**Plug-in 750 W DC power supply for a one-unit network switch**

**Who and why**
- Telecom sites run rack switches from a -48 V feed. Each switch holds two supplies, and either can carry it alone, so a technician can replace one while traffic runs.
- Volume: 20,000 a year. Factory cost: 90 USD at most.

**Power**
- Out, through the host's socket: 12 V at 62 A and 3.3 V at 3 A.
- In, at the front: -40 to -72 V, 25 A at most, on detachable wires of 4 to 6 mm2. Reversed polarity must do no harm.
- Ride through a 4 ms feed dip at full load, starting from 48 V.
- Heat: 90 W at most at full load.
- Isolation, input to output: 1,500 V DC.
- A failed unit must not pull down its partner.

**Handling**
- Locks itself when pushed home. With the feed unplugged it comes out without tools; thumb force 20 N at most.
- Survives a 100 N pull while locked.
- Mass 1.1 kg at most. Stands out 40 mm at most in front of the bay.
- Shows "good" or "fault" at the front.

**Environment**
- Indoor rack, inlet air 0 to 40 °C, front to rear. No sealing against water or dust.
- Air openings stop a 5 mm ball.
- Radio noise must not leak between unit and bay roof.

**The bay (fixed; from its mouth, floor and centreline, seen from the front)**
- 51 mm wide, 40.3 to 41 mm high.
- Socket mouth 290 mm back. It takes a 1.6 mm card, 45 mm wide at most, 10 mm deep, with its underside 4 mm above the floor. Socket key 10.16 mm left of centre, 1 mm thick, beginning 2 mm behind the mouth.
- Right wall: locking window 6 mm high, centred 8 mm up, front edge 5 mm back.
- Rear of floor: a tab 5 mm wide and 2 mm high, 13 mm left of centre, reaching 5 mm into the unit. It must stop a unit pushed in upside down.

# The design

**What the feed, the air and the technician ask**

- Input current: I allow 85 W of loss, so (750 + 85) / 40 V = 20.9 A. The input conductors are sized for the full 25 A.
- Air: 85 W at a 15 K rise needs 85 / (1.13 x 1,005 x 15) = 0.0050 m3/s, or 5.0 l/s.
- Feed dip: 835 W for 4 ms is 3.34 J.
- Pull: 100 N runs from the handle through the front panel and case to the latch.

**Fitting a fan beside a board that runs end to end**

1. **Case.** It is 50.5 x 40 x 288 mm, a U-shaped base with a flat cover, in 0.8 mm galvanised steel. The inside is 38.4 mm high. An aluminium tube with 1.2 mm walls would leave 37.6 mm, too low for a 38 mm fan. Steel of 1.5 mm could be tapped directly, but it also shuts out the fan and adds about 0.3 kg, which breaks the mass limit. So the thin sheet gets drawn collars for its M2.5 threads.

2. **Fan.** A 38 x 38 x 28 mm fan stands in a notch of the board.
   - Above an uncut board there are 33.6 mm, enough for a 30 mm fan. At equal speed that moves (30/38)^3, about half the air.
   - In the front face, a 38 mm fan leaves 10.9 mm of width for a 29.2 mm feed connector.
   - At the rear, the narrowed board would carry 62 A. Near the front it carries only the input.

3. **Board neck.** Beside the fan the board is 7 mm wide. Two copper bars, 1 x 8 mm, carry the input past it at 25 / 8 = 3.1 A/mm2. Standing on edge, they also stiffen the neck. Foam closes the baffle around them.

4. **Heat sinks.** Two extruded sinks stand along the left side with their fins in the airflow. The bridge's sink has no fins on its transistor side, because the fan and lamp leads pass there. The leads end before the rectifiers' sink, so that one has four extra fins above its transistors.

**Making 12 V from a sagging 48 V**

5. **Converter.** A full bridge drives a 4 : 2 + 2 transformer at 130 kHz. The rectifiers are transistors, 4 x 5.6 W = 22 W. Diodes dropping about 0.8 V would lose 62 x 0.8 = 50 W and bring the total to 113 W, over the limit. Five primary turns would run cooler, at 75 W in all, but fail the feed dip. With four, the bridge carries a quarter more current in pulses a fifth shorter and loses 1.25² x 0.8 = 1.25 times as much, 25 W in place of 20 W. The rectifiers block 2 x 72 x 2/4 = 72 V in place of 58 V, and I count a quarter more loss for them too. That makes 85 W.

6. **Feed dip.** Two 2,700 uF capacitors, both 20% low, fall from 48 V to √(48² - 2 x 3.34 / 0.00432) = 27.5 V in 4 ms. The transformer then still gives 27.5 x 2/4 = 13.8 V before drops, where 13.2 V just suffices. With 5 : 2 + 2 turns it would give about 11 V, and the output would sag after 3.2 ms. Its leakage is held to 0.06 uH, because the larger current takes longer to reverse. Only 12 mm remain between the second can and the transformer, so a third 25 mm can has no place in that row.

7. **Two supplies on one load.** Transistors in the output are to open on reverse current, so that a failed unit cannot load its partner. An ideal diode is to block a reversed feed. The model leaves out both, like all small parts of the circuit.

8. **Card edge.** The board itself ends in the contacts, 12 mm behind the case. The cost aim decides this: it saves a separate power connector.

**Locked at 100 N, released by a thumb**

9. **Latch.** One blade of 0.8 mm spring steel is catch, spring and lever. A thumbscrew does not lock itself; a pivoted lever needs a pin and a separate spring, which the cost aim speaks against. The catch stands about 1.7 mm out of the wall, and its end is square to the pull. At 100 N its root sees 100 x 3.2 / 0.43 + 100 / 3.2 = about 775 MPa, so the strip must be hard.

10. **Handle.** The plug and the thumb grip leave about 18 mm between them. A lying loop with 20 mm of finger room would be 30 mm long and reach over the plug, which would then stand in the finger's way. So the loop stands upright. It is 5 mm stainless rod; at 100 N it bends at 100 x 25 / 4 / 12.3 = 51 MPa. Doublers behind the panel spread the load of each leg.

11. **Front panel.** The connector, latch, handle and lamps leave room for 67 hexagonal vents, 2.55 mm across flats, 377 mm2 in all. Air passes at 5.0 l/s / 377 mm2 = 13.3 m/s. That costs roughly 0.5 x 1.13 x 13.3² / 0.65² = 240 Pa. The fan gives its 800 Pa only at zero flow; at 5.0 l/s, half its free flow, about 400 Pa is left. The drop through the rest of the unit has to be measured against the other 160 Pa.

**Closing the gaps to the bay and the case**

12. **Bay roof.** A conductive gasket 2.3 mm high lies in a recess 0.8 mm deep. In a bay 41 to 40.3 mm high it is squeezed by 22 to 52%.

13. **Live leads.** They end 1.8 mm above the steel floor. A polypropylene tray lies between and folds up both walls.

14. **Wrong way up.** Only the floor has a notch for the bay's tab. Upside down, the cover's edge meets the tab.

**Making 20,000 a year**

- Base, cover, front panel, rear grille, fan bracket: progressive dies in galvanised strip, which needs no later coating. The dies ask for one thickness, bend reliefs, and webs no thinner than the sheet.
- Doublers and bus bars: compound dies; the bars are tinned.
- Latch: progressive die in hard strip, with bend radii of four thicknesses.
- Grip and light pipe: injection moulded, the grip around the blade.
- Handle: rod, bent, drilled, tapped and polished.
- Sinks: aluminium profile, sawn, drilled and tapped.
- Gasket: cut from profile. Liner, label and foam seal: die-cut from sheet.
- Board: six layers of heavy copper.
- Bought: fan, feed connector, magnetics, capacitors, transistors, standoffs, screws, washers, rivets, flag label, strap and ties.

**Assembly, mostly from above**

1. Screw the transistors to their sinks; solder the heavy parts and bars; fit the sinks; stake the light pipe.
2. Press eight standoffs into the base and rivet in the latch.
3. Lay in the liner, then screw down the board.
4. Lower the fan on its bracket, tie the leads to the left wall and fit the grille.
5. Fit the front panel with its handle.
6. Fit the cover, whose front ears share screws with the panel.
7. Add gasket, label, plug, flag label and strap.

**Check against the brief**

- Bay fit: met, 50.5 x 40 mm in 51 x 40.3 mm; the board ends at 300 mm.
- Output power, isolation and protection of the partner: to be tested.
- Input current: met by the loss estimate, 20.9 A at 40 V. The bought plug takes wires up to 6 mm2.
- Reversed feed: to be blocked by the ideal diode; to be tested.
- Feed dip: not shown. The estimate has only 4% to spare and leaves out the capacitors' own resistance, which has to be added. The transformer gives the 13.2 V that just suffices down to 26.4 V. Until then capacitors 20% low yield 0.00432 x (48² - 26.4²) / 2 = 3.47 J, which lasts 3.47 / 835 = 4.16 ms. The dip has to be tested with such capacitors. Ringing can double the rectifiers' 72 V to 144 V, so the peaks have to be measured against their 150 V.
- Heat: estimate 85 W, close to the 90 W allowed; to be tested, as are temperatures at 40 °C inlet.
- Air openings: met, 4.2 mm at most across flats.
- Mass: met by sum, about 0.9 kg (sheet steel 0.35, bought parts 0.33, the rest about 0.22).
- Projection: met without the feed wires, about 32.5 mm at the coiled strap. The wires leave the plug 20.8 mm out; whether 6 mm2 wire can turn in the other 19.2 mm has to be tried.
- Locking and removal: the catch snaps in by itself and needs no tool. Its release is to be tested.
- Thumb force: bending alone needs about 8 N; to be tested.
- 100 N pull: handle and catch hold by calculation, at 51 MPa against about 205 MPa yield, and 775 against about 965 MPa if the strip is full-hard; the vented panel is to be tested.
- Upside down: met by the notch.
- Lamps: two are provided; the program that drives them is still to be written.
- Radio noise: the gasket touches over the whole range of bay heights; leakage to be tested.
- Cost: not costed; parts and labour have to be priced against the 90 USD before release. The card edge, the bare galvanised sheet and the one-piece latch serve it.

Trade-offs I accept: a slit under the board's neck leaks some air, and the plug's two screws need a screwdriver. Still open: the strap coiled on the handle cuts the finger room behind it from 21.5 to 15 mm, too little for an 18 mm finger until the strap is taken off. The handle must become 4 mm deeper, which gives 19 mm and stands out 36.5 mm, or the strap must move.

design.py (build123d, millimetres) builds the pieces and their assembly, and ends with product, the parts list, where each made piece names the folder of its shop programs. Its other words: bodies: what moves as one, the first standing still; joins: how the copies of a body hold; joints: a tree, each at 0 in the pose drawn; after: joints that move first; flexible: thin and springy; stops: copies that meet at the end of a range; cables: drawn only; order: each copy with the way it comes from, and how far; show: about six seconds of the product at work; set: formed after fitting; comes_out: pulls right out; part_of: the larger machine; in_place: wound, tied or threaded where it sits; limbs: a latch, tab or flap that bends as part of its piece; yearly: how many are made in a year; spec: the ratings, loads, sizes and flows of such a product; tools: tool points with their payload. Part 1 of 2:

FILE: design.py
"""Hot-swap DC-DC supply for a 1U switch: -40 to -72 V in, 12 V 62 A and 3.3 V 3 A out."""
import math

from build123d import *


# Case; y = 0 is the front face
WIDTH, HEIGHT, LENGTH = 50.5, 40, 288
T, BEND_R = 0.8, 0.8  # sheet, inner bend radius
ROOT = BEND_R + 1.5 * T  # a bend relief reaches so far from the outer corner
SIDE_X, WALL_X, ROOF_Z = WIDTH / 2, WIDTH / 2 - T, HEIGHT - T
SIDES = (-1, 1)
FLANGE, FLANGE_SCREW = 9.6, 5.7  # leg of the end plates, and its screws from the plate's face
CASE_THREAD, COLLAR, SINK_D, SINK_HOLE = 2.5, 0.9, 3.8, 2.7  # M2.5 flush screws in drawn collars
PANEL_SCREW_Z, EAR_SCREW_Z, GRILLE_SCREW_ZS = 23.5, 33, (15, 32)
EAR_LENGTH, EAR_Z = 9.8, 28
TAB_YS, TAB_WIDTH = (35, 153.5, 269), 6.8
TAB_Z, TAB_SCREW_Z = 30.5, 34  # the cover's tabs lie inside the walls; the two rear pairs are screwed
BAY_KEY_X, BAY_KEY = -13, 6  # notch in the floor for the bay's tab, which stops a module that is upside down
GASKET_Y, GASKET, GASKET_R = 20.8, (35.6, 8, 2.3), 1.5  # squeezed 22 to 52% in a bay 41 to 40.3 high
GASKET_SEAT = (36.2, 8.4, 0.8)
LABEL_Y, LABEL, LABEL_NOTCH = 153, (35.5, 107, 0.1), (14.5, 12)
LABEL_SEAT = (36.6, 108, 0.2)
OVAL_AT, OVAL = (7.2, 5), (7, 2.2)
TIE_SLOT_AT, TIE_SLOT, TIE_SLOT_PITCH = (13.7, 69.2), (3, 1.4), 3

# Front panel and handle
VENT, VENT_DX, VENT_DZ, VENT_TOP = 2.55, 2.92, 3.4, 33
VENT_ROWS = [(0, 3)] * 10 + [(1, 6), (2, 6), (1, 6), (2, 7), (2, 5)]  # first and last hole of each column
HANDLE_X, HANDLE_ZS, HANDLE_D, HANDLE_REACH, HANDLE_R = 4 * VENT_DX, (7.5, 32.5), 5, 24, 6
HANDLE_TAP = 8
DOUBLER_T, DOUBLER_WIDTH, DOUBLER_ARMS, DOUBLER_ARM = 1.6, 8.4, (-16, 8), 2.5
LAMP_X, LAMP_ZS, LAMP_D = 6 * VENT_DX, (29.4, 33.6), 2
FOOT_X, FOOT_WIDTH = 13.6, 12  # the panel's bottom flange
GRILLE_VENT, GRILLE_PITCH, GRILLE_COUNT, GRILLE_Z = 4.2, 5.1, (9, 5), 7.1
STRAP_Z, STRAP_WIDTH, STRAP_PITCH, STRAP_TURNS = 16.3, 10, 1.1, 5
FLAG_Y, FLAG_WIDTH, FLAG_LENGTH, FLAG_TILT, FILM = -11.2, 9.5, 26, 6, 0.1

# Latch
BLADE_T, BLADE_R, BLADE_Z, TONGUE_HEIGHT = 0.8, 3.2, 2, 6
TONGUE_ROOT, TONGUE_TAPER = 8, (-1, -5)  # higher where it meets its stop
BLADE_HEIGHT, BLADE_KNEE, BLADE_END, BLADE_SHOULDER, BLADE_TIP = 12, 40, 60, 1.6, -17.5
RIVET_YS, RIVET_D, RIVET_SEAT, RIVET_RISE = (45.5, 55.5), 2, 5, 1.6
CATCH_ROOT, CATCH_WIDTH, CATCH_ANGLE, CATCH_RAMP, CATCH_NOSE = 17, 4, 18, 8, 1.5
CATCH_WINDOW_Y, CATCH_SLOT_Y, CATCH_GAP = 5, 3.8, 1  # front ends of its openings in wall and blade
LATCH_Z, BLADE_X = BLADE_Z + BLADE_HEIGHT / 2, WALL_X - RIVET_RISE
BLADE_ANGLE = math.degrees(math.atan(RIVET_RISE / BLADE_KNEE))  # it bears on the wall's front edge
LATCH_STOP_X, LATCH_NOTCH_Z, LATCH_SWING = 20, 10.4, 5.2
GRIP, GRIP_Y, GRIP_R, GRIP_OFFSET = (3.8, 14.4, 9.4), -12.5, 1.2, 0.3

# Input plug: pluggable terminal block, 2 poles at 7.62 mm
PLUG_X, PLUG_Z, POLE_PITCH, PLUG_SCREW_X = -9.2, 11, 7.62, 10.7
HEADER_WIDTH, HEADER_FACE, HEADER_TOP = 29.2, -2.3, 18.5
PLUG_NOSE, PLUG_KEY, PLUG_SCREW_SEAT, PLUG_SCREW_GRIP = (6, 10, 8), 1.5, -8, 3.5
CLAMP_Y, CLAMP_Z = -9.4, 17.5
WIRE_ENTRY, CAGE_WALL, CONTACT, CONTACT_Y = (5.4, 6), 0.6, (1, 4), HEADER_FACE + 3

# Board and what stands on it
BOARD_Z, BOARD_T, BOARD_HALF, BOARD_FRONT, BOARD_END = 4, 1.6, 22.2, 5.5, 300
BOARD_TOP, LATCH_EDGE_X = BOARD_Z + BOARD_T, 20.2
FINGER_PITCH, KEY_X, KEY = 2.54, -10.16, (1.5, 9)  # card edge with a pinout of its own
STANDOFFS = [(15, 26), (-17.5, 26), (0.5, 102), (-17.5, 168), (18, 161.5), (18.3, 229.5), (-18.3, 265.5), (-1.3, 281)]
STANDOFF_D, LINER_T, LINER_END = 4.2, 0.25, LENGTH - 1.5
PIPE_YS, PEG_YS, PEG_D, PEG_HOLE, PEG_HEAD = (11, 15.2), (7.9, 18.8), 1.5, 1.7, (2.7, 0.8)
FAN, FAN_DEPTH, FAN_PITCH, FAN_BORE, FAN_HUB = 38, 28, 30, 36.4, 20  # a 40 fan would not pass under the cover
FAN_X, FAN_Y, FAN_Z, FAN_OPENING = 4.2, 65.5, HEIGHT / 2, 34
NECK_X, NECK_YS = FAN_X - FAN / 2 - 0.4, (FAN_Y - 3.5, FAN_Y + FAN_DEPTH + 4)
LINER_WALLS = {-1: [(BOARD_FRONT, 16), (FAN_Y + 1, 25.5), (108, 29.5), (165, 25.5), (264, 8)],  # from this y on, this height
               1: [(NECK_YS[1], 37), (149, 29.5), (158, 37), (264, 8)]}
BAR_X, BAR_PITCH, BAR_YS, BAR_T, BAR_HEIGHT, BAR_LIFT = -18.4, 3, (83.75, 77.75), 1, 8, 1.5  # bus bars along the neck
BAR_LEGS, BAR_LEG, BAR_FOOT = (21.75, 25.25), 1.6, 5.9  # each foot stands on its own two pads
SEAL, SEAL_SLOT, BAFFLE_Z = (10.2, 3), 3.4, 18.5  # foam round the bars and the lamp lead: width, thickness; top of the baffle's notch
TIE_YS, TIE_Z, BRIDGE, LEAD_D = (45, 102, 171), 29.5, (11, 3, 1.9), 2.4  # cable ties on bridges (length, width, rise) in the left wall
FAN_PLUG_AT, LAMP_PLUG_ATS = (-16, 201.2), [(-6.6, 201.2), (11.8, 14)]
SINK_X, SINK_YS, SINK_LENGTH, SPINE, SINK_FOOT, SINK_TAP = -17, (136, 233.5), 54, 5, 23, 8
FIN_T, FIN_LENGTH, BACK_FIN_LENGTH, FIN_PITCH, FIN_PAIRS, SCREW_GAP = 1, 9, 6.5, 2.7, 5, 3.6
FET_OFFSETS, FET_HOLE_Z, FET_TAB, FET_LEAD_X, FET_PITCH = (-19.5, -6.5, 6.5, 19.5), 17.4, 2.6, -3, 2.54  # TO-220F
WASHER_T, LEAD = 0.5, 3
BULK_ATS, BULK = [(10.3, 117), (10.3, 143)], (25, 30)
FILTER_AT, TRANSFORMER_AT, CHOKE_AT = (-2, 53), (10.6, 185), (10, 214.5)
HEADER_PINS = [(side * POLE_PITCH / 2, y, 1.5) for side in SIDES for y in (12, 17)]  # x, y, diameter
FILTER_PINS = [(x, y, 1.8) for x in (-9, 9) for y in (-5, 5)]
BULK_PINS = [(-5, 0, 1.7), (5, 0, 1.7)]
TRANSFORMER_PINS = [(x, -13, 1.5) for x in (-8, -4.5, 3.5, 7)] + [(6.6, 9, 2.2)] + [(9.5 - k * 3.8, 13, 2.2) for k in range(6)]
CHOKE_PINS = [(x, y, 2.2) for y in (-8, 8) for x in (-5, 0, 5)]
FET_PINS = [(FET_LEAD_X, k * FET_PITCH, 0.8) for k in (-1, 0, 1)]
BAR_PINS = [(0, side * y, 1.9) for side in SIDES for y in BAR_LEGS]
PIN_PLAY = 0.3

POLE_XS = [PLUG_X + side * POLE_PITCH / 2 for side in SIDES]
BAR_ATS = [(BAR_X + side * BAR_PITCH / 2, y) for side, y in zip(SIDES, BAR_YS)]
FET_ATS = [(SINK_X, y + dy) for y in SINK_YS for dy in FET_OFFSETS]
SINK_SCREWS = [(SINK_X + SPINE / 2, y + side * SINK_FOOT) for y in SINK_YS for side in SIDES]
FAN_SCREWS = [(FAN_X + a * FAN_PITCH / 2, FAN_Z + b * FAN_PITCH / 2) for a in SIDES for b in SIDES]
BRACKET_SCREWS = [(FAN_Y - FLANGE_SCREW, z) for z in (PANEL_SCREW_Z, EAR_SCREW_Z)]
GRILLE_SCREWS = [(LENGTH - FLANGE_SCREW, z) for z in GRILLE_SCREW_ZS]
COVER_SCREWS = [(y, TAB_SCREW_Z) for y in TAB_YS[1:]]
WALL_SCREWS = [(FLANGE_SCREW, PANEL_SCREW_Z), *BRACKET_SCREWS, *GRILLE_SCREWS, *COVER_SCREWS]
SOLDERED = [((PLUG_X, 0), HEADER_PINS), (FILTER_AT, FILTER_PINS), (TRANSFORMER_AT, TRANSFORMER_PINS), (CHOKE_AT, CHOKE_PINS),
            *[(at, BULK_PINS) for at in BULK_ATS], *[(at, FET_PINS) for at in FET_ATS], *[(at, BAR_PINS) for at in BAR_ATS]]
UP, DOWN = (Align.CENTER, Align.CENTER, Align.MIN), (Align.CENTER, Align.CENTER, Align.MAX)


def on_side(side, x, y, z):
    """A place on the left (-1) or right (1) of the case; its z points inward, its x upward."""
    return Plane((side * x, y, z), x_dir=(0, 0, 1), z_dir=(-side, 0, 0)).location


def span(xs, ys, zs, mode=Mode.ADD):
    """A box between limits."""
    with Locations((sum(xs) / 2, sum(ys) / 2, sum(zs) / 2)):
        Box(*[abs(b - a) for a, b in (xs, ys, zs)], mode=mode)


def flange(corner, out, up, width, leg):
    """Folds a leg up from the plate that runs out to this outer corner, with a relief at each end."""
    with BuildPart() as bend:
        with BuildSketch(Plane.XZ) as section:
            Polygon((-ROOT, 0), (0, 0), (0, leg), (-T, leg), (-T, T), (-ROOT, T), align=None)
            fillet(section.vertices().sort_by_distance((0, 0, 0))[0], BEND_R + T)
            fillet(section.vertices().sort_by_distance((-T, T, 0))[0], BEND_R)
        extrude(amount=width / 2, both=True)
    with Locations(Plane(corner, x_dir=out, z_dir=up)):
        Box(2 * ROOT, width + 2 * T, T, align=UP, mode=Mode.SUBTRACT)
        add(bend.part)


def collar(place, thread=CASE_THREAD):
    """A drawn and tapped collar; like all forms it is placed on the sheet's outer face, z inward."""
    with Locations(place):
        Cylinder((thread + T) / 2, T + COLLAR, align=UP)
        Cylinder(thread / 2, T + COLLAR, align=UP, mode=Mode.SUBTRACT)


def countersink(place):
    with Locations(place):
        Cone(SINK_D / 2, SINK_HOLE / 2, (SINK_D - SINK_HOLE) / 2, align=UP, mode=Mode.SUBTRACT)
        Cylinder(SINK_HOLE / 2, T, align=UP, mode=Mode.SUBTRACT)


def press_in(place, punch):
    """Presses the punch's shape into the sheet."""
    with Locations(place * Pos(0, 0, T)):
        add(punch)
    with Locations(place):
        add(punch, mode=Mode.SUBTRACT)


def recess_punch(length, width, depth):
    with BuildPart() as punch:
        with BuildSketch():
            RectangleRounded(length + 2 * depth, width + 2 * depth, 0.5 + depth)
        extrude(amount=depth, taper=45)
    return punch.part


def end_plate(y, way, screw_zs, lows, top_flange=True):
    """A plate across the case with its face at y, and tapped side flanges toward way that begin at lows."""
    high = ROOF_Z - ROOT
    span((-WALL_X, WALL_X), (y, y + way * T), (T, high))
    for side, low in zip(SIDES, lows):
        flange((side * WALL_X, y, (low + high) / 2), (side, 0, 0), (0, way, 0), high - low, FLANGE)
        for z in screw_zs:
            collar(on_side(side, WALL_X, y + way * FLANGE_SCREW, z))
    if top_flange:
        flange((0, y, ROOF_Z), (0, 0, 1), (0, way, 0), 2 * (WALL_X - ROOT), FLANGE)
    else:
        span((ROOT - WALL_X, WALL_X - ROOT), (y, y + way * T), (high, ROOF_Z - 0.2))


def make_base():
    with BuildPart() as bridge:
        with BuildSketch(Plane.YZ):
            Trapezoid(BRIDGE[0], BRIDGE[2], 45, align=(Align.CENTER, Align.MIN))
        extrude(amount=BRIDGE[1] / 2, both=True)
    with BuildPart() as seat:
        Cone(RIVET_SEAT / 2 + RIVET_RISE, RIVET_SEAT / 2, RIVET_RISE, align=UP)
    with BuildPart() as base:
        span((-SIDE_X, SIDE_X), (0, LENGTH), (0, T))
        for side in SIDES:
            flange((side * SIDE_X, LENGTH / 2, 0), (side, 0, 0), (0, 0, 1), LENGTH, ROOF_Z)
            for y, z in WALL_SCREWS:
                countersink(on_side(side, SIDE_X, y, z))
        span((-SIDE_X, SIDE_X), (0, EAR_LENGTH + T / 2), (EAR_Z - T / 2, HEIGHT), Mode.SUBTRACT)  # room for the cover's ears
        countersink(Pos(FOOT_X, FLANGE_SCREW))
        with Locations((BAY_KEY_X, LENGTH)):
            Box(BAY_KEY, 2 * BAY_KEY, T, align=UP, mode=Mode.SUBTRACT)
        for y in TIE_YS:
            press_in(on_side(-1, SIDE_X, y, TIE_Z), bridge.part)
        for y in RIVET_YS:  # sunk seats keep the rivet heads inside the bay's outline
            press_in(on_side(1, SIDE_X, y, LATCH_Z), seat.part)
            with Locations(on_side(1, SIDE_X, y, LATCH_Z)):
                Cylinder(RIVET_D / 2 + 0.05, RIVET_RISE + T, align=UP, mode=Mode.SUBTRACT)
        window = CATCH_WIDTH / 2 + 0.5
        span((WALL_X, SIDE_X), (CATCH_WINDOW_Y, CATCH_ROOT), (LATCH_Z - window, LATCH_Z + window), Mode.SUBTRACT)
        with Locations(*STANDOFFS):
            Cylinder(STANDOFF_D / 2, T, align=UP, mode=Mode.SUBTRACT)
    return base.part


def make_cover():
    with BuildPart() as cover:
        with BuildSketch(Plane.XY.offset(ROOF_Z)):
            Rectangle(WIDTH - 0.4, LENGTH, align=(Align.CENTER, Align.MIN))
            with Locations(OVAL_AT):
                SlotOverall(*OVAL, mode=Mode.SUBTRACT)
            with Locations(TIE_SLOT_AT), GridLocations(0, TIE_SLOT_PITCH, 1, 2):
                RectangleRounded(*TIE_SLOT, 0.4, mode=Mode.SUBTRACT)
        extrude(amount=T)
        for side in SIDES:
            flange((side * SIDE_X, EAR_LENGTH / 2, HEIGHT), (side, 0, 0), (0, 0, -1), EAR_LENGTH, HEIGHT - EAR_Z)
            countersink(on_side(side, SIDE_X, FLANGE_SCREW, EAR_SCREW_Z))
            for y in TAB_YS:
                flange((side * WALL_X, y, HEIGHT), (side, 0, 0), (0, 0, -1), TAB_WIDTH, HEIGHT - TAB_Z)
            for y, z in COVER_SCREWS:
                collar(on_side(side, WALL_X, y, z))
        fillet(cover.edges().filter_by(Axis.X).filter_by_position(Axis.Z, TAB_Z - 0.01, TAB_Z + 0.01), 1.5)
        for y, seat in ((GASKET_Y, GASKET_SEAT), (LABEL_Y, LABEL_SEAT)):
            press_in(Location((0, y, HEIGHT), (180, 0, 0)), recess_punch(*seat))
    return cover.part


def make_front_panel():
    vents = [((column - len(VENT_ROWS) // 2) * VENT_DX, VENT_TOP - (row + (0 if column % 2 else 0.5)) * VENT_DZ)
             for column, (first, last) in enumerate(VENT_ROWS) for row in range(first, last + 1)]
    with BuildPart() as panel:
        end_plate(0, 1, (PANEL_SCREW_Z, EAR_SCREW_Z), (HEADER_TOP + 0.3 + T, BLADE_Z + BLADE_HEIGHT + 0.5))
        flange((FOOT_X, 0, T), (0, 0, -1), (0, 1, 0), FOOT_WIDTH, FLANGE)
        collar(Pos(FOOT_X, FLANGE_SCREW, T))
        span((-WALL_X, PLUG_X + HEADER_WIDTH / 2 + 0.3), (0, T), (BOARD_TOP - 0.3, HEADER_TOP + 0.3), Mode.SUBTRACT)
        span((LATCH_STOP_X, WALL_X), (0, T), (T, LATCH_NOTCH_Z), Mode.SUBTRACT)
        with BuildSketch(Plane.XZ):
            with Locations(*vents):
                RegularPolygon(VENT / 2, 6, major_radius=False)
            with Locations(*[(LAMP_X, z) for z in LAMP_ZS]):
                Circle(LAMP_D / 2 + 0.1)
            with Locations(*[(HANDLE_X, z) for z in HANDLE_ZS]):
                Circle(3.2 / 2)
        extrude(amount=-T, mode=Mode.SUBTRACT)
    return panel.part


def make_doubler():  # spreads a handle leg's load along the panel's bend
    (left, right), edge = DOUBLER_ARMS, ROOF_Z - T - BEND_R - HANDLE_ZS[1]
    with BuildPart() as doubler:
        with BuildSketch() as outline:
            Circle(DOUBLER_WIDTH / 2)
            Rectangle(DOUBLER_WIDTH, edge, align=(Align.CENTER, Align.MIN))
            with Locations((left, edge)):
                Rectangle(right - left, DOUBLER_ARM, align=(Align.MIN, Align.MAX))
            fillet(outline.vertices().filter_by_position(Axis.Y, 1, edge), 1)
            Circle(3.2 / 2, mode=Mode.SUBTRACT)
        extrude(amount=DOUBLER_T)
    return doubler.part


def make_fan_bracket():  # also the baffle beside the fan
    with BuildPart() as bracket:
        end_plate(FAN_Y, -1, (PANEL_SCREW_Z, EAR_SCREW_Z), (BAFFLE_Z + T, BLADE_Z + BLADE_HEIGHT + 0.5), top_flange=False)
        span((-WALL_X, NECK_X + 1), (FAN_Y - T, FAN_Y), (T, BAFFLE_Z), Mode.SUBTRACT)
        with Locations((BAR_X, FAN_Y, ROOF_Z)):  # for the lamp lead
            Box(SEAL_SLOT + 1.2, 2 * T, SEAL_SLOT + 0.8, align=DOWN, mode=Mode.SUBTRACT)
        with BuildSketch(Plane.XZ.offset(-FAN_Y)), Locations((FAN_X, FAN_Z)):
            Circle(FAN_OPENING / 2)
        extrude(amount=T, mode=Mode.SUBTRACT)
        for x, z in FAN_SCREWS:
            collar(Location((x, FAN_Y, z), (90, 0, 0)), 3)
    return bracket.part


def make_air_seal():  # closes the baffle's notches; y runs up from the board
    height = ROOF_Z - BOARD_TOP
    with BuildPart() as seal:
        with BuildSketch() as outline:
            Rectangle(SEAL[0], height, align=(Align.CENTER, Align.MIN))
            Rectangle(SEAL_SLOT, 2 * (BAR_LIFT + BAR_HEIGHT - 0.3), mode=Mode.SUBTRACT)
            with Locations((0, height)):
                Rectangle(SEAL_SLOT, 2 * SEAL_SLOT, mode=Mode.SUBTRACT)
            fillet(outline.vertices(), 0.5)
        extrude(amount=SEAL[1])
    return seal.part


def make_rear_grille():  # ends above the card edge
    columns, rows = GRILLE_COUNT
    vents = [((column - (columns - 1) / 2) * GRILLE_PITCH * math.sqrt(3) / 2, GRILLE_Z + 3.7 + (row + column % 2 / 2) * GRILLE_PITCH)
             for column in range(columns) for row in range(rows)]
    with BuildPart() as grille:
        end_plate(LENGTH, -1, GRILLE_SCREW_ZS, (10, 10))
        span((-WALL_X, WALL_X), (LENGTH - T, LENGTH), (T, GRILLE_Z), Mode.SUBTRACT)
        with BuildSketch(Plane.XZ.offset(-LENGTH)):
            with Locations(*vents):
                RegularPolygon(GRILLE_VENT / 2, 6, major_radius=False)
        extrude(amount=T, mode=Mode.SUBTRACT)
    return grille.part


def past_bend(angle):
    """Where spring strip (outer face on x = 0, running toward -y) goes on after an outward bend."""
    return Pos(BLADE_R, 0) * Rot(0, 0, angle) * Pos(-BLADE_R, 0)


BLADE_PLACE = Pos(BLADE_X, BLADE_KNEE) * past_bend(BLADE_ANGLE)
GRIP_PLACE = BLADE_PLACE * Pos(GRIP_OFFSET - BLADE_T / 2, GRIP_Y - BLADE_KNEE, BLADE_Z + TONGUE_HEIGHT / 2)


def bent_leg(angle, length, height):
    with BuildPart() as leg:
        with BuildSketch(Plane.XZ), Locations((-BLADE_T / 2, LATCH_Z)):
            Rectangle(BLADE_T, height)
        revolve(axis=Axis((BLADE_R, 0, 0), (0, 0, 1)), revolution_arc=angle)
        with Locations(past_bend(angle)):
            span((-BLADE_T, 0), (-length, 0), (LATCH_Z - height / 2, LATCH_Z + height / 2))
    return leg.part

def make_latch():
    root, slot = CATCH_ROOT - BLADE_KNEE, CATCH_WIDTH / 2 + CATCH_GAP
    nose = bent_leg(CATCH_ANGLE + BLADE_ANGLE, CATCH_NOSE, CATCH_WIDTH).mirror(Plane.YZ.offset(-BLADE_T / 2))
    with BuildPart() as waste:  # above the tongue
        with BuildSketch(Plane.YZ), Locations((-BLADE_KNEE, BLADE_Z)):
            Polygon((BLADE_SHOULDER, TONGUE_ROOT), (BLADE_SHOULDER, HEIGHT), (BLADE_TIP - 1, HEIGHT), (BLADE_TIP - 1, TONGUE_HEIGHT),
                    (TONGUE_TAPER[1], TONGUE_HEIGHT), (TONGUE_TAPER[0], TONGUE_ROOT), align=None)
        extrude(amount=1, both=True)
    with BuildPart() as latch:
        span((BLADE_X - BLADE_T, BLADE_X), (BLADE_KNEE, BLADE_END), (BLADE_Z, BLADE_Z + BLADE_HEIGHT))
        with Locations((BLADE_X, BLADE_KNEE)):
            add(bent_leg(BLADE_ANGLE, BLADE_KNEE - BLADE_TIP, BLADE_HEIGHT))
        with Locations(BLADE_PLACE):
            add(waste.part, mode=Mode.SUBTRACT)
            span((-1, 1), (CATCH_SLOT_Y - BLADE_KNEE, root), (LATCH_Z - slot, LATCH_Z + slot), Mode.SUBTRACT)
            with Locations((0, root)):
                add(bent_leg(CATCH_ANGLE, CATCH_RAMP, CATCH_WIDTH))
                with Locations(past_bend(CATCH_ANGLE) * Pos(0, -CATCH_RAMP)):
                    add(nose)  # bent back along the wall, so that its end is square to the pull
        with Locations(*[on_side(1, BLADE_X, y, LATCH_Z) for y in RIVET_YS]):
            Cylinder(RIVET_D / 2 + 0.05, BLADE_T, align=UP, mode=Mode.SUBTRACT)
        with Locations(GRIP_PLACE), GridLocations(0, 5, 1, 2):  # the grip is moulded through these
            Cylinder(1.1, 3 * BLADE_T, rotation=(0, 90, 0), mode=Mode.SUBTRACT)
    return latch.part


def make_latch_grip():
    with BuildPart() as grip:
        Box(*GRIP)
        fillet(grip.edges().filter_by(Axis.X).group_by(Axis.Y)[0], 2.5)
        fillet(grip.edges().filter_by(Axis.X).group_by(Axis.Y)[-1], GRIP_R + 0.1)
        fillet([e for f in grip.faces().filter_by(Axis.X) for e in f.edges()], GRIP_R)
        add(GRIP_PLACE.inverse() * make_latch(), mode=Mode.SUBTRACT)
    return grip.part


def make_handle():
    low, high = HANDLE_ZS
    with BuildPart() as handle:
        with BuildLine():
            FilletPolyline((0, 0, low), (0, -HANDLE_REACH, low), (0, -HANDLE_REACH, high), (0, 0, high), radius=HANDLE_R)
        with BuildSketch(Plane.XZ), Locations((0, low)):
            Circle(HANDLE_D / 2)
        sweep()
        with BuildSketch(Plane.XZ), Locations((0, low), (0, high)):
            Circle(3 / 2)  # M3
        extrude(amount=HANDLE_TAP, mode=Mode.SUBTRACT)
    return handle.part


def make_gasket():  # conductive foam; its fabric skin is left off
    with BuildPart() as gasket:
        Box(*GASKET, align=UP)
        fillet(gasket.edges().filter_by(Axis.X).group_by(Axis.Z)[-1], GASKET_R)
    return gasket.part


def make_rating_label():
    with BuildPart() as label:
        with BuildSketch() as outline:
            Rectangle(*LABEL[:2])
            with Locations((LABEL[0] / 2, LABEL[1] / 2)):
                Rectangle(*LABEL_NOTCH, align=Align.MAX, mode=Mode.SUBTRACT)
            fillet(outline.vertices(), 0.8)
        extrude(amount=LABEL[2])
    return label.part


def make_input_flag():
    r = HANDLE_D / 2
    with BuildPart() as flag:
        with BuildSketch(Plane.XZ) as section:
            Circle(r + FILM)
            Rectangle(FLAG_LENGTH, 2 * FILM, align=(Align.MAX, Align.CENTER))
            fillet(section.vertices().filter_by_position(Axis.X, -r - FILM, 1 - r), 4)
            Circle(r, mode=Mode.SUBTRACT)
        extrude(amount=FLAG_WIDTH / 2, both=True)
    return flag.part


def make_strap():
    with BuildPart() as strap:
        for k in range(2 * STRAP_TURNS + 1):  # a spiral of half turns
            with BuildSketch(Plane.XZ.rotated((0, 0, 180 * k)).shift_origin((k % 2 * STRAP_PITCH / 2, 0, 0))):
                with Locations((HANDLE_D / 2 + k * STRAP_PITCH / 2, 0)):
                    Rectangle(STRAP_PITCH - 0.1, STRAP_WIDTH, align=Align.MIN)
            revolve(axis=Axis((k % 2 * STRAP_PITCH / 2, 0, 0), (0, 0, 1)), revolution_arc=180)
    return strap.part


def board_outline(half, end):
    """The board leaves room for the latch, and passes the fan by a neck."""
    front, back = NECK_YS
    return [(-half, BOARD_FRONT), (LATCH_EDGE_X, BOARD_FRONT), (LATCH_EDGE_X, front), (NECK_X, front), (NECK_X, back),
            (half, back), (half, end), (-half, end)]


def make_bare_board():
    with BuildPart() as board:
        with BuildSketch() as outline:
            Polygon(*board_outline(BOARD_HALF, BOARD_END), align=None)
            fillet(outline.vertices(), 1)
            with Locations((KEY_X, BOARD_END)):
                SlotOverall(2 * KEY[1], KEY[0], rotation=90, mode=Mode.SUBTRACT)
        extrude(amount=BOARD_T)
    return board.part


def make_board():
    holes = [(x + dx, y + dy, d + PIN_PLAY) for (x, y), pins in SOLDERED for dx, dy, d in pins]
    holes += [(*at, 3.2) for at in STANDOFFS] + [(*at, 2.7) for at in SINK_SCREWS] + [(LAMP_X, y, PEG_HOLE) for y in PEG_YS]
    with BuildPart() as board:
        add(make_bare_board())
        with BuildSketch():
            for x, y, d in holes:
                with Locations((x, y)):
                    Circle(d / 2)
        extrude(amount=BOARD_T, mode=Mode.SUBTRACT)
    return board.part


def make_bus_bar():  # carries the input past the fan and stiffens the board's neck; y runs up from the board
    middle = sum(BAR_LEGS) / 2
    with BuildPart() as bar:
        with BuildSketch() as outline:
            Rectangle(2 * middle + BAR_FOOT, BAR_LIFT + BAR_HEIGHT, align=(Align.CENTER, Align.MIN))
            Rectangle(2 * middle - BAR_FOOT, 2 * BAR_LIFT, mode=Mode.SUBTRACT)
            fillet(outline.vertices().group_by(Axis.Y)[-1] + outline.vertices().group_by(Axis.Y)[1], 1)
            with Locations(*[(y, 0) for _, y, _ in BAR_PINS]):
                Rectangle(BAR_LEG, LEAD, align=(Align.CENTER, Align.MAX))
            fillet(outline.vertices().group_by(Axis.Y)[0], 0.5)
        extrude(amount=BAR_T)
    return bar.part


def make_liner():  # a loose tray of insulating film, folded up both walls
    with BuildPart() as liner:
        with BuildSketch(Plane.XZ):
            RectangleRounded(2 * WALL_X, 2 * HEIGHT, BEND_R + LINER_T, align=(Align.CENTER, Align.MIN))
            offset(amount=-LINER_T, mode=Mode.SUBTRACT)
        extrude(amount=-LENGTH)
        with BuildSketch():
            Polygon(*board_outline(SIDE_X, LINER_END), align=None)
            with Locations(*STANDOFFS):
                Circle(STANDOFF_D / 2 + 0.15, mode=Mode.SUBTRACT)
            with Locations((FOOT_X + 1, 0)):
                Rectangle(FOOT_WIDTH + 4, 2 * FLANGE + 2, mode=Mode.SUBTRACT)
            with Locations((BAY_KEY_X, LENGTH)):
                Rectangle(BAY_KEY, 2 * BAY_KEY, mode=Mode.SUBTRACT)
        extrude(amount=HEIGHT, mode=Mode.INTERSECT)
        for side, steps in LINER_WALLS.items():
            for (y, height), (end, _) in zip(steps, [*steps[1:], (LINER_END, 0)]):
                span((side * BOARD_HALF, side * SIDE_X), (y, end), (height - T, HEIGHT), Mode.SUBTRACT)
    return liner.part


def make_light_pipe(staked=True):  # twin pipe from the board's two LEDs to the panel
    bar_z, (head_d, head_t) = BOARD_TOP + 3.5, PEG_HEAD
    with BuildPart() as pipe:
        for y, z in zip(PIPE_YS, LAMP_ZS):
            with BuildLine():
                FilletPolyline((0, 0, z), (0, y, z), (0, y, BOARD_TOP + 1.3), radius=y - 6)
            with BuildSketch(Plane.XZ), Locations((0, z)):
                Circle(LAMP_D / 2)
            sweep()
        chamfer(pipe.edges().group_by(Axis.Y)[0], 0.5)
        span((-0.6, 0.6), PEG_YS, (bar_z - 0.8, bar_z + 0.8))
        with Locations(*[(0, y, BOARD_TOP) for y in PEG_YS]):
            Cylinder(1.2, bar_z + 1.2 - BOARD_TOP, align=UP)
            Cylinder(PEG_D / 2, BOARD_T + (0 if staked else head_t * (head_d / PEG_D) ** 2), align=DOWN)
            if staked:
                with Locations((0, 0, -BOARD_T)):
                    Cylinder(head_d / 2, head_t, align=DOWN)
    return pipe.part


def make_heat_sink(back_fins=0):  # the transistors' screws end in a wider gap between the fins
    zs = sorted(FET_HOLE_Z + side * ((SCREW_GAP + FIN_T) / 2 + k * FIN_PITCH) for side in SIDES for k in range(FIN_PAIRS))
    with BuildPart() as sink:
        with BuildSketch(Plane.XZ) as section:
            Rectangle(SPINE, zs[-1] + FIN_T / 2, align=Align.MIN)
            with Locations(*[(SPINE, z) for z in zs]):
                Rectangle(FIN_LENGTH, FIN_T, align=(Align.MIN, Align.CENTER))
            for z in zs[len(zs) - back_fins:]:
                with Locations((0, z)):
                    Rectangle(BACK_FIN_LENGTH, FIN_T, align=(Align.MAX, Align.CENTER))
            fillet(section.vertices(), 0.4)
        extrude(amount=SINK_LENGTH / 2, both=True)
        with Locations(*[on_side(-1, 0, y, FET_HOLE_Z) for y in FET_OFFSETS]):
            Cylinder(3 / 2, SPINE, align=UP, mode=Mode.SUBTRACT)  # M3
        with Locations(*[(SPINE / 2, side * SINK_FOOT) for side in SIDES]):
            Cylinder(2.5 / 2, SINK_TAP, align=UP, mode=Mode.SUBTRACT)  # M2.5
    return sink.part


def make_rectifier_sink():  # has fins above its transistors too
    return make_heat_sink(back_fins=FIN_PAIRS - 1)


# Bought parts


def leads(pins, top=0):
    for x, y, d in pins:
        with Locations((x, y, -LEAD)):
            Cylinder(d / 2, LEAD + top, align=UP)


def make_header_contact():  # a blade on two solder pins, set back out of a finger's reach
    with BuildPart() as contact:
        with Locations((0, CONTACT_Y, PLUG_Z)):
            Box(CONTACT[0], HEADER_PINS[1][1] - CONTACT_Y, CONTACT[1], align=(Align.CENTER, Align.MIN, Align.CENTER))
        chamfer(contact.edges().filter_by(Axis.Z).group_by(Axis.Y)[0], 0.35)
        with Locations((0, 0, BOARD_TOP)):
            leads([(0, y, d) for _, y, d in HEADER_PINS[:2]], PLUG_Z + CONTACT[1] / 2 - BOARD_TOP)
    return contact.part


def make_plug_contact():  # a cage for the wire, and a fork that pinches the blade
    with BuildPart() as contact:
        with BuildSketch(Plane.XZ.offset(-CLAMP_Y)), Locations((0, PLUG_Z - 0.5)):
            Rectangle(*WIRE_ENTRY)
            offset(amount=-CAGE_WALL, mode=Mode.SUBTRACT)
        extrude(amount=3, both=True)
        with Locations((0, CLAMP_Y, PLUG_Z)):
            Cylinder(3 / 2, WIRE_ENTRY[1], align=UP, mode=Mode.SUBTRACT)  # M3
        zs, tip = (PLUG_Z - CONTACT[1] / 2 - 1.5, PLUG_Z + CONTACT[1] / 2), HEADER_FACE + PLUG_NOSE[1] - 2
        span((-1.25, 1.25), (CLAMP_Y + 3, tip), zs)
        span((0.05 - CONTACT[0] / 2, CONTACT[0] / 2 - 0.05), (HEADER_FACE, tip), zs, Mode.SUBTRACT)
    return contact.part


def keyed_nose(play):  # the chamfered upper corners keep a reversed plug out
    with BuildSketch() as nose:
        Rectangle(PLUG_NOSE[0] + 2 * play, PLUG_NOSE[2] + 2 * play)
        chamfer(nose.vertices().group_by(Axis.Y)[-1], PLUG_KEY)
    return nose.sketch


def make_header():
    pocket, contact = keyed_nose(0.1), make_header_contact()
    with BuildPart() as header:
        span((-HEADER_WIDTH / 2, HEADER_WIDTH / 2), (HEADER_FACE, 7), (BOARD_TOP, HEADER_TOP))
        span((-POLE_PITCH - 0.6, POLE_PITCH + 0.6), (7, 20), (BOARD_TOP, HEADER_TOP))
        with Locations((0, HEADER_FACE, HEADER_TOP)), GridLocations(14, 0, 2, 1):
            Box(0.4, 5, 0.6, mode=Mode.SUBTRACT)
        with BuildSketch(Plane.XZ.offset(-HEADER_FACE)), Locations((0, PLUG_Z)):
            with GridLocations(POLE_PITCH, 0, 2, 1):
                add(pocket)
        extrude(amount=-PLUG_NOSE[1] - 0.5, mode=Mode.SUBTRACT)
        with BuildSketch(Plane.XZ.offset(-HEADER_FACE)), Locations((0, PLUG_Z)), GridLocations(2 * PLUG_SCREW_X, 0, 2, 1):
            Circle(3 / 2)  # M3 inserts
        extrude(amount=-6, mode=Mode.SUBTRACT)
        with GridLocations(POLE_PITCH, 0, 2, 1):
            add(contact, mode=Mode.SUBTRACT)
    return header.part


def make_plug():
    nose, contact = keyed_nose(0), make_plug_contact()
    half, top, front, step, tube_r = 7.2, 22, -20.8, -7.4, 3.5
    face = Plane.XZ.offset(-HEADER_FACE).shift_origin((0, HEADER_FACE, PLUG_Z))
    with BuildPart() as plug:
        with BuildSketch(face):
            RectangleRounded(2 * (PLUG_SCREW_X + tube_r), 10, 1.5)
        extrude(amount=HEADER_FACE - step)
        with BuildSketch(face):
            SlotCenterToCenter(2 * PLUG_SCREW_X, 4)
            with GridLocations(2 * PLUG_SCREW_X, 0, 2, 1):
                Circle(tube_r)
        extrude(amount=HEADER_FACE - front)
        with BuildSketch(Plane.YZ) as side:
            Polygon((HEADER_FACE, 5.5), (HEADER_FACE, 16), (-5, 16), (-7, top), (-18.2, top), (-19.4, 15.5), (front, 15), (front, 5.5), align=None)
            fillet(side.vertices().group_by(Axis.Y)[-1], 0.5)
        extrude(amount=half, both=True)
        span((0.8 - half, half - 0.8), (-17.8, front), (15.3, top - 0.8), Mode.SUBTRACT)
        span((0.8 - half, half - 0.8), (front, front - 1), (5.5, 7))
        with GridLocations(POLE_PITCH, 0, 2, 1):
            with Locations((0, front, PLUG_Z - 0.5)):
                Box(WIRE_ENTRY[0], CLAMP_Y + 3 - front, WIRE_ENTRY[1], align=(Align.CENTER, Align.MIN, Align.CENTER), mode=Mode.SUBTRACT)
            span((-1.4, 1.4), (-17.2, -16.2), (top - 0.8, top), Mode.SUBTRACT)
            with Locations((0, CLAMP_Y, CLAMP_Z)):
                Cylinder(2.4, 3.4, align=UP, mode=Mode.SUBTRACT)
                Cylinder(1.8, top - CLAMP_Z, align=UP, mode=Mode.SUBTRACT)  # the lip keeps the screw captive
                Cylinder(3 / 2, CLAMP_Z - PLUG_Z, align=DOWN, mode=Mode.SUBTRACT)
        with BuildSketch(face), GridLocations(POLE_PITCH, 0, 2, 1):
            add(nose)
            Rectangle(CONTACT[0] + 0.4, CONTACT[1] + 0.4, mode=Mode.SUBTRACT)
        extrude(amount=-PLUG_NOSE[1])
        chamfer([e for f in plug.faces().group_by(Axis.Y)[-1] for e in f.outer_wire().edges()], 0.8)
        with GridLocations(POLE_PITCH, 0, 2, 1):
            add(contact, mode=Mode.SUBTRACT)
        with Locations(*[Location((side * PLUG_SCREW_X, PLUG_SCREW_SEAT, PLUG_Z), (90, 0, 0)) for side in SIDES]):
            Cylinder(2.5, PLUG_SCREW_SEAT - front, align=UP, mode=Mode.SUBTRACT)
            Cylinder(1.25, 1.5, align=DOWN, mode=Mode.SUBTRACT)  # keeps the screw captive
            with Locations((0, 0, -1.5)):
                Cylinder(1.65, HEADER_FACE - PLUG_SCREW_SEAT - 1.5, align=DOWN, mode=Mode.SUBTRACT)
    return plug.part


def make_slotted_screw(neck, thread):
    with BuildPart() as screw:
        Cylinder(2.2, 3, align=UP)
        Cylinder(1.1, neck + thread, align=DOWN)
        with Locations((0, 0, -neck)):
            Cylinder(3 / 2, thread, align=DOWN)
        span((-0.4, 0.4), (-3, 3), (2, 3), Mode.SUBTRACT)
    return screw.part


def cross_recess(z, size):
    with Locations((0, 0, z)), PolarLocations(0, 2, angular_range=180):
        Box(size, 0.5, size / 3, align=DOWN, mode=Mode.SUBTRACT)


def make_pan_screw(d, length):  # ISO 7045
    head, height = {2.5: (5, 2.1), 3: (5.6, 2.4)}[d]
    with BuildPart() as screw:
        Cylinder(head / 2, height, align=UP)
        fillet(screw.edges().sort_by(Axis.Z)[-1], height / 2)
        Cylinder(d / 2, length, align=DOWN)
        cross_recess(height, d)
    return screw.part


def make_case_screw():
    with BuildPart() as screw:
        Cone(CASE_THREAD / 2, SINK_D / 2, (SINK_D - CASE_THREAD) / 2, align=DOWN)
        Cylinder(CASE_THREAD / 2, 3, align=DOWN)
        cross_recess(0, 2.2)
    return screw.part


def make_rivet():
    grip, head, rise = T + BLADE_T, 3.5, 1.2
    with BuildPart() as rivet:
        with BuildSketch(Plane.XZ):
            with BuildLine():
                RadiusArc((0, rise), (head / 2, 0), (head**2 / 4 + rise**2) / (2 * rise))
                Polyline((head / 2, 0), (RIVET_D / 2, 0), (RIVET_D / 2, -grip / 2), (0, -grip / 2), (0, rise))
            make_face()
        revolve()
        mirror(about=Plane.XY.offset(-grip / 2))
    return rivet.part


def make_standoff():  # its hexagon head, sunk in the sheet, is left off
    with BuildPart() as standoff:
        Cylinder(STANDOFF_D / 2, BOARD_Z, align=UP)
        Hole(3 / 2)
    return standoff.part


def make_spring_washer():  # conical, pressed flat
    with BuildPart() as washer:
        Cylinder(6 / 2, WASHER_T, align=UP)
        Hole(3.2 / 2)
    return washer.part


def make_cable_tie():  # drawn tight round a bridge and two leads; x = 0 is the bridge's underside
    with BuildPart() as tie:
        with BuildSketch(Plane.XZ), Locations(((T + LEAD_D) / 2, 0)):
            RectangleRounded(T + LEAD_D + 2, 2 * LEAD_D + 2, 1.9)
            with Locations((0.8, LEAD_D + 1.5)):
                Rectangle(4, 3)
            RectangleRounded(T + LEAD_D, 2 * LEAD_D, 0.9, mode=Mode.SUBTRACT)
        extrude(amount=2.5 / 2, both=True)
    return tie.part


def make_transistor():  # TO-220F, standing; the back of its insulated tab is x = 0
    foot = FET_HOLE_Z - 12.6
    with BuildPart() as fet:
        span((-4.7, 0), (-5, 5), (foot, foot + 9.2))
        span((-FET_TAB, 0), (-5, 5), (foot, foot + 15.9))
        with Locations(on_side(1, 0, 0, FET_HOLE_Z)):
            Hole(3.2 / 2)
        leads(FET_PINS, foot)
    return fet.part


def make_bulk_capacitor():
    with BuildPart() as can:
        Cylinder(BULK[0] / 2, BULK[1], align=UP)
        fillet(can.edges().filter_by(GeomType.CIRCLE), 1)
        leads(BULK_PINS)
    return can.part


def make_filter_choke():
    with BuildPart() as choke:
        with BuildSketch(Plane.XZ), Locations((0, 13)):
            Circle(12)
            Circle(4.5, mode=Mode.SUBTRACT)
        extrude(amount=6, both=True)
        fillet(choke.edges().filter_by(GeomType.CIRCLE), 3)
        Box(24, 14, 2, align=UP)
        leads(FILTER_PINS)
    return choke.part


def make_magnetic(width, length, height, pins):
    """A winding in a pair of ferrite halves, on a pin base."""
    with BuildPart() as part:
        Box(width, length, 2, align=UP)
        Box(width, 2 * length / 3, height, align=UP)
        with Locations((0, 0, 6)):
            Cylinder(min(width, length) / 2 - 1.5, height - 10, align=UP)
        leads(pins)
    return part.part


def make_fan_frame():  # the inlet face is z = 0, air flows toward +z
    with BuildPart() as frame:
        with BuildSketch(Plane.XY, Plane.XY.offset(FAN_DEPTH - 4)):
            RectangleRounded(FAN, FAN, 3)
        extrude(amount=4)
        Cylinder(FAN / 2 - 0.1, FAN_DEPTH, align=UP)
        Hole(FAN_BORE / 2)
        with GridLocations(FAN_PITCH, FAN_PITCH, 2, 2):
            Cylinder(2.9, FAN_DEPTH, align=UP)  # closed corners bear the screws
            Hole(3.3 / 2)
        with Locations((0, 0, FAN_DEPTH)):
            Cylinder(FAN_HUB / 2, 7, align=DOWN)
            with PolarLocations((FAN_HUB + FAN_BORE) / 4, 5, 180):
                Box((FAN_BORE - FAN_HUB) / 2 + 0.8, 1.2, 7, align=DOWN)
        Cylinder(1.5, FAN_DEPTH, align=UP)
        Cylinder(1.5, 4, align=UP, mode=Mode.SUBTRACT)
    return frame.part


def make_fan_rotor():
    with BuildPart() as blade:
        for r, chord, lean in ((FAN_HUB / 2 - 1.5, 15, 65), (FAN_BORE / 2, 19, 45)):
            with BuildSketch(Plane.YZ.offset(r)), Locations((0, 11)):
                Rectangle(chord, 0.9, rotation=-lean)
        loft()
        Cylinder(FAN_BORE / 2 - 0.5, FAN_DEPTH, align=UP, mode=Mode.INTERSECT)
    with BuildPart() as rotor:
        with Locations((0, 0, 1)):
            Cylinder(FAN_HUB / 2, FAN_DEPTH - 8.5, align=UP)
        fillet(rotor.edges().sort_by(Axis.Z)[0], 2)
        with PolarLocations(0, 5):
            add(blade.part)
        with Locations((0, 0, 3.9)):
            Cylinder(1.53, FAN_DEPTH, align=UP, mode=Mode.SUBTRACT)
    return rotor.part

if __name__ == "__main__":
    flip, forward, backward = Rot(180, 0, 0), Rot(90, 0, 0), Rot(-90, 0, 0)
    fan_place = Pos(FAN_X, FAN_Y, FAN_Z) * backward
    case_screw, m3x6, fet = make_case_screw(), make_pan_screw(3, 6), make_transistor()
    on_tab = lambda lift: [on_side(1, x - FET_TAB - lift, y, BOARD_TOP + FET_HOLE_Z) for x, y in FET_ATS]
    assembly = Compound(children=[
        Pos() * make_base(),  # Base-1
        Pos() * make_cover(),  # Cover-1
        Pos() * make_front_panel(),  # Front panel-1
        Pos() * make_fan_bracket(),  # Fan bracket-1
        Pos(BAR_X, FAN_Y - T, BOARD_TOP) * forward * make_air_seal(),  # Air seal-1
        Pos() * make_rear_grille(),  # Rear grille-1
        *[on_side(side, SIDE_X, y, z) * flip * case_screw for side in SIDES for y, z in [(FLANGE_SCREW, EAR_SCREW_Z), *WALL_SCREWS]],  # Case screw
        Pos(FOOT_X, FLANGE_SCREW) * flip * case_screw,  # Case screw-17
        Pos(HANDLE_X, 0) * make_handle(),  # Handle-1
        Pos(HANDLE_X, T, HANDLE_ZS[0]) * backward * make_doubler(),  # Doubler-1
        Pos(HANDLE_X, T + DOUBLER_T, HANDLE_ZS[1]) * forward * make_doubler(),  # Doubler-2
        *[Pos(HANDLE_X, T + DOUBLER_T, z) * backward * m3x6 for z in HANDLE_ZS],  # Handle screw
        Pos() * make_latch(),  # Latch-1
        GRIP_PLACE * make_latch_grip(),  # Latch grip-1
        *[on_side(1, BLADE_X - BLADE_T, y, LATCH_Z) * make_rivet() for y in RIVET_YS],  # Rivet
        Pos(0, GASKET_Y, HEIGHT - GASKET_SEAT[2]) * make_gasket(),  # Gasket-1
        Pos(0, LABEL_Y, HEIGHT - LABEL_SEAT[2]) * make_rating_label(),  # Rating label-1
        Location((HANDLE_X, FLAG_Y, HANDLE_ZS[1]), (0, FLAG_TILT, 0)) * make_input_flag(),  # Input flag-1
        Pos(HANDLE_X, -HANDLE_REACH, STRAP_Z) * make_strap(),  # Cable strap-1
        Pos(0, 0, T) * make_liner(),  # Liner-1
        *[Pos(*at) * make_standoff() for at in STANDOFFS],  # Standoff
        Pos(0, 0, BOARD_Z) * make_board(),  # Board-1
        *[Pos(*at, BOARD_TOP) * make_pan_screw(3, 5) for at in STANDOFFS],  # Board screw
        Pos(LAMP_X, 0) * make_light_pipe(),  # Light pipe-1
        Pos(PLUG_X, 0) * make_header(),  # Input header-1
        *[Pos(x, 0) * make_header_contact() for x in POLE_XS],  # Header contact
        Pos(PLUG_X, 0) * make_plug(),  # Input plug-1
        *[Pos(x, 0) * make_plug_contact() for x in POLE_XS],  # Plug contact
        *[Pos(PLUG_X + side * PLUG_SCREW_X, PLUG_SCREW_SEAT, PLUG_Z) * forward * make_slotted_screw(HEADER_FACE - PLUG_SCREW_SEAT, PLUG_SCREW_GRIP) for side in SIDES],  # Captive screw
        *[Pos(x, CLAMP_Y, CLAMP_Z) * make_slotted_screw(0, 5) for x in POLE_XS],  # Clamp screw
        Pos(*FILTER_AT, BOARD_TOP) * make_filter_choke(),  # Filter choke-1
        *[Pos(*at, BOARD_TOP) * make_bulk_capacitor() for at in BULK_ATS],  # Bulk capacitor
        Pos(*TRANSFORMER_AT, BOARD_TOP) * make_magnetic(24, 35, 30, TRANSFORMER_PINS),  # Transformer-1
        Pos(*CHOKE_AT, BOARD_TOP) * make_magnetic(24, 22, 25, CHOKE_PINS),  # Output choke-1
        *[Plane.YZ.location * Pos(y, BOARD_TOP, x - BAR_T / 2) * make_bus_bar() for x, y in BAR_ATS],  # Bus bar
        Pos(SINK_X, SINK_YS[0], BOARD_TOP) * make_heat_sink(),  # Heat sink-1
        Pos(SINK_X, SINK_YS[1], BOARD_TOP) * make_rectifier_sink(),  # Rectifier sink-1
        *[Pos(*at, BOARD_TOP) * fet for at in FET_ATS[:4]],  # Bridge MOSFET
        *[Pos(*at, BOARD_TOP) * fet for at in FET_ATS[4:]],  # Rectifier MOSFET
        *[place * make_spring_washer() for place in on_tab(0)],  # Spring washer
        *[place * make_pan_screw(3, 8) for place in on_tab(WASHER_T)],  # Tab screw
        *[Pos(*at, BOARD_Z) * flip * make_pan_screw(2.5, 8) for at in SINK_SCREWS],  # Sink screw
        fan_place * make_fan_frame(),  # Fan frame-1
        fan_place * make_fan_rotor(),  # Fan rotor-1
        *[Pos(x, FAN_Y + FAN_DEPTH, z) * backward * make_pan_screw(3, 30) for x, z in FAN_SCREWS],  # Fan screw
        *[Pos(BRIDGE[2] - SIDE_X, y, TIE_Z) * make_cable_tie() for y in TIE_YS],  # Cable tie
    ])


def copies(name, numbers):
    return [f"{name}-{n}" for n in (range(1, numbers + 1) if isinstance(numbers, int) else numbers)]


def put(names, way, travel):
    return {"put": names, "from": way, "travel": travel}


def m3(male, start, end):
    return {"male": male, "d": 3, "pitch": 0.5, "from": start, "to": end}


def sink_steps(sink, fets, numbers):  # the transistors lie on thermal grease
    return [{"put": [sink]}, *[put(names, LEFT, 12) for names in (copies(fets, 4), copies("Spring washer", numbers), copies("Tab screw", numbers))]]


def case_screws(*numbers):
    return [put(copies("Case screw", numbers), LEFT, 5), put(copies("Case screw", [n + 1 + len(WALL_SCREWS) for n in numbers]), RIGHT, 5)]


def tied_lead(start, z, end):
    """A sleeved lead from its start through the two rear ties to its plug; its wires are drawn as one, without the plug."""
    points = [*start, *[([TIE_X, y, z], REAR) for y in TIE_YS[1:]], ([end[0], end[1] - 8, z], REAR), ([*end, BOARD_TOP + 4], BELOW)]
    return {"d": LEAD_D, "finish": "black silicone", "through": [["case", *point] for point in points]}


ABOVE, BELOW, LEFT, RIGHT, FRONT, REAR = [0, 0, 1], [0, 0, -1], [-1, 0, 0], [1, 0, 0], [0, -1, 0], [0, 1, 0]
SHEET = {"material": "galvanised steel DX51D", "finish": "zinc steel"}
HEADER_UNIT = "polarised terminal header, 2 poles, 7.62 mm, 32 A, with threaded flanges"
PLUG_UNIT = "polarised pluggable screw terminal plug, 2 poles, 7.62 mm, 32 A, 6 mm2, with captive flange screws"
FAN_UNIT = "fan 38 x 38 x 28 12 V 7.4 W 21 CFM 800 Pa, four wires, ball bearings"
HEADER_PARTS = ["Input header-1", *copies("Header contact", 2)]
PLUG_PARTS = ["Input plug-1", *copies("Plug contact", 2), *copies("Clamp screw", 2)]
HEAVY_PARTS = ["Filter choke-1", "Transformer-1", "Output choke-1", *copies("Bulk capacitor", 2)]
UNSCREW, PLUG_OUT = 360 * (PLUG_SCREW_GRIP + 0.5) / 0.5, 28
TIE_X = BRIDGE[2] - WALL_X + LEAD_D / 2
FAN_LEAD_Z, LAMP_LEAD_Z = TIE_Z - LEAD_D / 2, TIE_Z + LEAD_D / 2

product = {
    "name": "Hot-swap 750 W DC-DC power supply",
    "yearly": 20000,
    "part_of": "network switch",
    "pieces": {
        "Base": {"folder": "base", **SHEET},
        "Cover": {"folder": "cover", **SHEET},
        "Front panel": {"folder": "front_panel", **SHEET},
        "Doubler": {"folder": "doubler", **SHEET},
        "Fan bracket": {"folder": "fan_bracket", **SHEET},
        "Rear grille": {"folder": "rear_grille", **SHEET},
        "Handle": {"folder": "handle", "material": "stainless steel 304", "finish": "stainless steel"},
        "Latch": {"folder": "latch", "material": "stainless spring steel 301", "finish": "stainless steel", "flexible": True},
        "Latch grip": {"folder": "latch_grip", "material": "PC-ABS V0", "finish": "#1450a8 plastic"},
        "Gasket": {"folder": "gasket", "material": "foam", "finish": "#7c7c7c fabric"},  # plated fabric over foam
        "Rating label": {"folder": "rating_label", "material": "PET", "finish": "#dcdcdc plastic"},
        "Liner": {"folder": "liner", "material": "PP V0", "finish": "white plastic", "flexible": True},
        "Air seal": {"folder": "air_seal", "material": "foam", "finish": "dark grey foam"},  # silicone foam, V0
        "Bus bar": {"folder": "bus_bar", "material": "copper", "finish": "tin"},
        "Board": {"folder": "board", "material": "FR4", "finish": "green"},
        "Light pipe": {"folder": "light_pipe", "material": "PC V0", "finish": "clear", "set": True},
        "Heat sink": {"folder": "heat_sink", "material": "aluminium 6063-T6", "finish": "aluminium"},
        "Rectifier sink": {"folder": "rectifier_sink", "material": "aluminium 6063-T6", "finish": "aluminium"},
        "Cable tie": {"bought": "cable tie 2.5 x 100, flame-retardant nylon", "material": "PA6 V0", "finish": "white plastic", "grams": 0.1, "flexible": True},
        "Input flag": {"bought": "self-adhesive flag label 9.5 x 65, blank", "material": "PET", "finish": "white plastic", "grams": 0.1, "flexible": True},
        "Cable strap": {"bought": "hook-and-loop cable strap 10 x 200", "material": "fabric", "finish": "black fabric", "grams": 1.5},
        "Input header": {"bought": HEADER_UNIT, "material": "PA6 V0", "finish": "#3f9a62 plastic", "grams": 6,
                         "threads": [m3(False, [side * PLUG_SCREW_X, HEADER_FACE, PLUG_Z], [side * PLUG_SCREW_X, HEADER_FACE + 6, PLUG_Z]) for side in SIDES]},
        "Header contact": {"bought": HEADER_UNIT, "material": "copper", "finish": "nickel", "grams": 1},
        "Input plug": {"bought": PLUG_UNIT, "material": "PA6 V0", "finish": "#3f9a62 plastic", "grams": 8},
        "Plug contact": {"bought": PLUG_UNIT, "material": "phosphor bronze", "finish": "nickel", "grams": 1.8, "flexible": True},
        "Captive screw": {"bought": PLUG_UNIT, "material": "steel", "finish": "zinc steel", "grams": 0.7,
                          "threads": [m3(True, [0, 0, PLUG_SCREW_SEAT - HEADER_FACE], [0, 0, PLUG_SCREW_SEAT - HEADER_FACE - PLUG_SCREW_GRIP])]},
        "Clamp screw": {"bought": PLUG_UNIT, "material": "steel", "finish": "zinc steel", "grams": 0.6},
        "Filter choke": {"bought": "common-mode choke 2 x 0.3 mH 25 A, 2 W loss", "material": "ferrite and copper", "finish": "copper", "grams": 26},
        "Bulk capacitor": {"bought": "snap-in electrolytic capacitor 2700 uF 80 V 105 C, 25 x 30", "material": "aluminium", "finish": "black plastic", "grams": 22},
        "Transformer": {"bought": "ferrite transformer 4 : 2 + 2 turns, interleaved, leakage 0.06 uH at most, 130 kHz, 1500 V isolation, 9 W loss", "material": "ferrite and copper", "finish": "yellow plastic", "grams": 95},
        "Output choke": {"bought": "flat-wire choke 2.2 uH 70 A, 3 W loss", "material": "ferrite and copper", "finish": "dark grey plastic", "grams": 50},
        "Bridge MOSFET": {"bought": "MOSFET TO-220F 100 V 3.1 mOhm 6.3 W, gate charge 105 nC or less, fully insulated", "material": "epoxy and copper", "finish": "black plastic", "grams": 2},
        "Rectifier MOSFET": {"bought": "MOSFET TO-220F 150 V 5.1 mOhm 5.6 W, fully insulated", "material": "epoxy and copper", "finish": "black plastic", "grams": 2},
        "Fan frame": {"bought": FAN_UNIT, "material": "PBT-GF30 V0", "finish": "black plastic", "grams": 34},
        "Fan rotor": {"bought": FAN_UNIT, "material": "PBT-GF30 V0", "finish": "dark grey plastic", "grams": 18},
